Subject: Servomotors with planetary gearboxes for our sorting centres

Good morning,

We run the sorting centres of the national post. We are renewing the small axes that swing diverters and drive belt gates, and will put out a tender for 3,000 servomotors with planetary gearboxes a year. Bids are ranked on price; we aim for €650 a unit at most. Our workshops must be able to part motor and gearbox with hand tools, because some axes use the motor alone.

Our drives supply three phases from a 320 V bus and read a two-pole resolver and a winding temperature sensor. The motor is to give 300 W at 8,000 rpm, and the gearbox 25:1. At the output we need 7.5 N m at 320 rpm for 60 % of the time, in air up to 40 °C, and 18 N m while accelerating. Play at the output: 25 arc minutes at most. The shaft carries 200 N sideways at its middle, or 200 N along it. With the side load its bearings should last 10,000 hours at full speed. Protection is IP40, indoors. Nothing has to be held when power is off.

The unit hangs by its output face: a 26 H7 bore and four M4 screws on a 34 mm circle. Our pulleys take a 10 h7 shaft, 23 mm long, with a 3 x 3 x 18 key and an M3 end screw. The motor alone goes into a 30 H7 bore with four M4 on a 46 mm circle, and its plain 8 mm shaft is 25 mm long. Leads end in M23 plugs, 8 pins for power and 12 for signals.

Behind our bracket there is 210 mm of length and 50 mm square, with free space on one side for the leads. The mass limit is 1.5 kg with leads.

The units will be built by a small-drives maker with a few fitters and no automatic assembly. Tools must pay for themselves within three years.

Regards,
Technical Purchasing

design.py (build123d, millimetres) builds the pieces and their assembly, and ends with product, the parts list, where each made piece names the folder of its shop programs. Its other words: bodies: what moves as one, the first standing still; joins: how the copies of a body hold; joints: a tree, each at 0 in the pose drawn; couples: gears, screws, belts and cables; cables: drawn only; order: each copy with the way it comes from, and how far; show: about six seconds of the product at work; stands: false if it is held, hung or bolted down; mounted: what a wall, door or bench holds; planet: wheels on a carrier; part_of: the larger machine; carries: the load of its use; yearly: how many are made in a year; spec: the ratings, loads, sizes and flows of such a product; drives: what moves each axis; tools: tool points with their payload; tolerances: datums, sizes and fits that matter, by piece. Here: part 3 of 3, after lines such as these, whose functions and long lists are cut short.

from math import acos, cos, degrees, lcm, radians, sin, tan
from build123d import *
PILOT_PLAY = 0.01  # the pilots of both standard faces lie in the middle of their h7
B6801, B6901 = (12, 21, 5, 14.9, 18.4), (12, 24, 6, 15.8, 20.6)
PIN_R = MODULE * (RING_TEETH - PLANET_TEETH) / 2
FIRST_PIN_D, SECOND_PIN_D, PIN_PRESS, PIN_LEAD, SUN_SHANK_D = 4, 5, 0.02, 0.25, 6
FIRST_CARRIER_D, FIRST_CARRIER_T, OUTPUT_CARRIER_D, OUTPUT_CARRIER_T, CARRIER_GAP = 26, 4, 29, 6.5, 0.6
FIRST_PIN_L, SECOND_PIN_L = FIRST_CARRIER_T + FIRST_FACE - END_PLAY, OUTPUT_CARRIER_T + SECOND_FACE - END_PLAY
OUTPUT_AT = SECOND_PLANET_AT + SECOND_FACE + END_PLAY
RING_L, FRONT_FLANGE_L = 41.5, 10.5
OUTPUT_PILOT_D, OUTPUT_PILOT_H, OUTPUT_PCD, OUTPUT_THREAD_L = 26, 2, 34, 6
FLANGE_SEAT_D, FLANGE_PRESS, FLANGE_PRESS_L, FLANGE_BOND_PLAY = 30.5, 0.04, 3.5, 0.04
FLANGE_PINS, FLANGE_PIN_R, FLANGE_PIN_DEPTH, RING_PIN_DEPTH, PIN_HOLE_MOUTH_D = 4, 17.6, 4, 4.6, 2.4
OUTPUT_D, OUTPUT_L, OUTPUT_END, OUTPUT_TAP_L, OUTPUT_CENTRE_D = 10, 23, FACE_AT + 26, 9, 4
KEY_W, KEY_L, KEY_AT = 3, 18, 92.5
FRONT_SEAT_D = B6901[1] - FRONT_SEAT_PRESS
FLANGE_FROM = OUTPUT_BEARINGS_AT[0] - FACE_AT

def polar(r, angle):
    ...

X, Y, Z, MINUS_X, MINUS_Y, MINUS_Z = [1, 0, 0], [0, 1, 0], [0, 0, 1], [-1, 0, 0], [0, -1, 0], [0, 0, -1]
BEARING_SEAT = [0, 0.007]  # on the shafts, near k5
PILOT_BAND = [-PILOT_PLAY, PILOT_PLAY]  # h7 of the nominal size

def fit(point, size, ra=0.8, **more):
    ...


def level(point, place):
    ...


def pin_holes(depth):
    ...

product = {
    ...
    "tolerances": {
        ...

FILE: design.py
        **{f"{stage} planet pin": {"datums": [[0, 0, 0]], "features": [fit((d / 2, 0, 3), [-0.004, 0], 0.2), level((0, 0, length), 0.03)]}
           for stage, d, length in (("First", FIRST_PIN_D, FIRST_PIN_L), ("Second", SECOND_PIN_D, SECOND_PIN_L))},
        "First carrier": {"datums": [[-PIN_R, 0, 0]], "features": [*pin_holes(FIRST_CARRIER_T), level((-PIN_R, 0, FIRST_CARRIER_T), 0.03)]},
        "Ring gear housing": {"datums": [[*polar(FLANGE_PIN_R, 45), RING_L], [FLANGE_SEAT_D / 2, 0, RING_L - 7]],
                              "features": [fit((FLANGE_SEAT_D / 2, 0, RING_L - 7), "H5"), level((18.5, 0, 0), 0.05)]},
        "Output shaft": {"datums": [[-6.6, 0, OUTPUT_CARRIER_T + CARRIER_GAP], [B6901[0] / 2, 0, OUTPUT_CARRIER_T + 4]],
                         "features": [fit((B6901[0] / 2, 0, OUTPUT_CARRIER_T + 4), BEARING_SEAT, 0.4), fit((-OUTPUT_D / 2, 0, KEY_AT - OUTPUT_AT), "h7"),
                                      *pin_holes(OUTPUT_CARRIER_T), level((-PIN_R, 0, 0), 0.04)]},
        # The ring's press closes the rear seat by 0.013, so that one is bored wider than the front seat
        "Front flange": {"datums": [[*polar(FLANGE_PIN_R, 45), -FRONT_FLANGE_L], [(FLANGE_SEAT_D + FLANGE_PRESS) / 2, 0, -FRONT_FLANGE_L - 2]],
                         "features": [fit(((FLANGE_SEAT_D + FLANGE_PRESS) / 2, 0, -FRONT_FLANGE_L - 2), "h6"), fit((B6901[1] / 2, 0, FLANGE_FROM + 3), "H6", position=0.02),
                                      fit((FRONT_SEAT_D / 2, 0, -2), "JS6", position=0.02), fit(((OUTPUT_PILOT_D - PILOT_PLAY) / 2, 0, 1), PILOT_BAND, 1.6, position=0.04),
                                      level((11.4, 0, FLANGE_FROM + B6901[2]), 0.03)]},
    },
    "show": [{"move": {"output": 360}, "seconds": 2.5}, {"move": {"output": 180}, "seconds": 1.5}, {"move": {"output": 0}, "seconds": 2}],
    "carries": [{"on": ["Output shaft-1"], "newtons": 200}, {"on": ["Output shaft-1"], "newtons": 200, "way": MINUS_X}],
    "stands": False,
    "mounted": ["Front flange-1"],
    "part_of": "machine axis",
    # The volts are the drive's bus, which it switches onto the phases; IP40 is the motor's, and the gearbox is IP54
    "spec": {"grams": 1300, "volts": 320, "watts": 300, "ip": 40, "rpm": 8000,
             "loads": [{"joint": "output", "newton_metres": 18}],  # the gearbox's own rating; the motor gives it only while it accelerates
             "mates": [["Front flange-1", f"PCD {OUTPUT_PCD}"], ["Output shaft-1", "M3"]]},
}
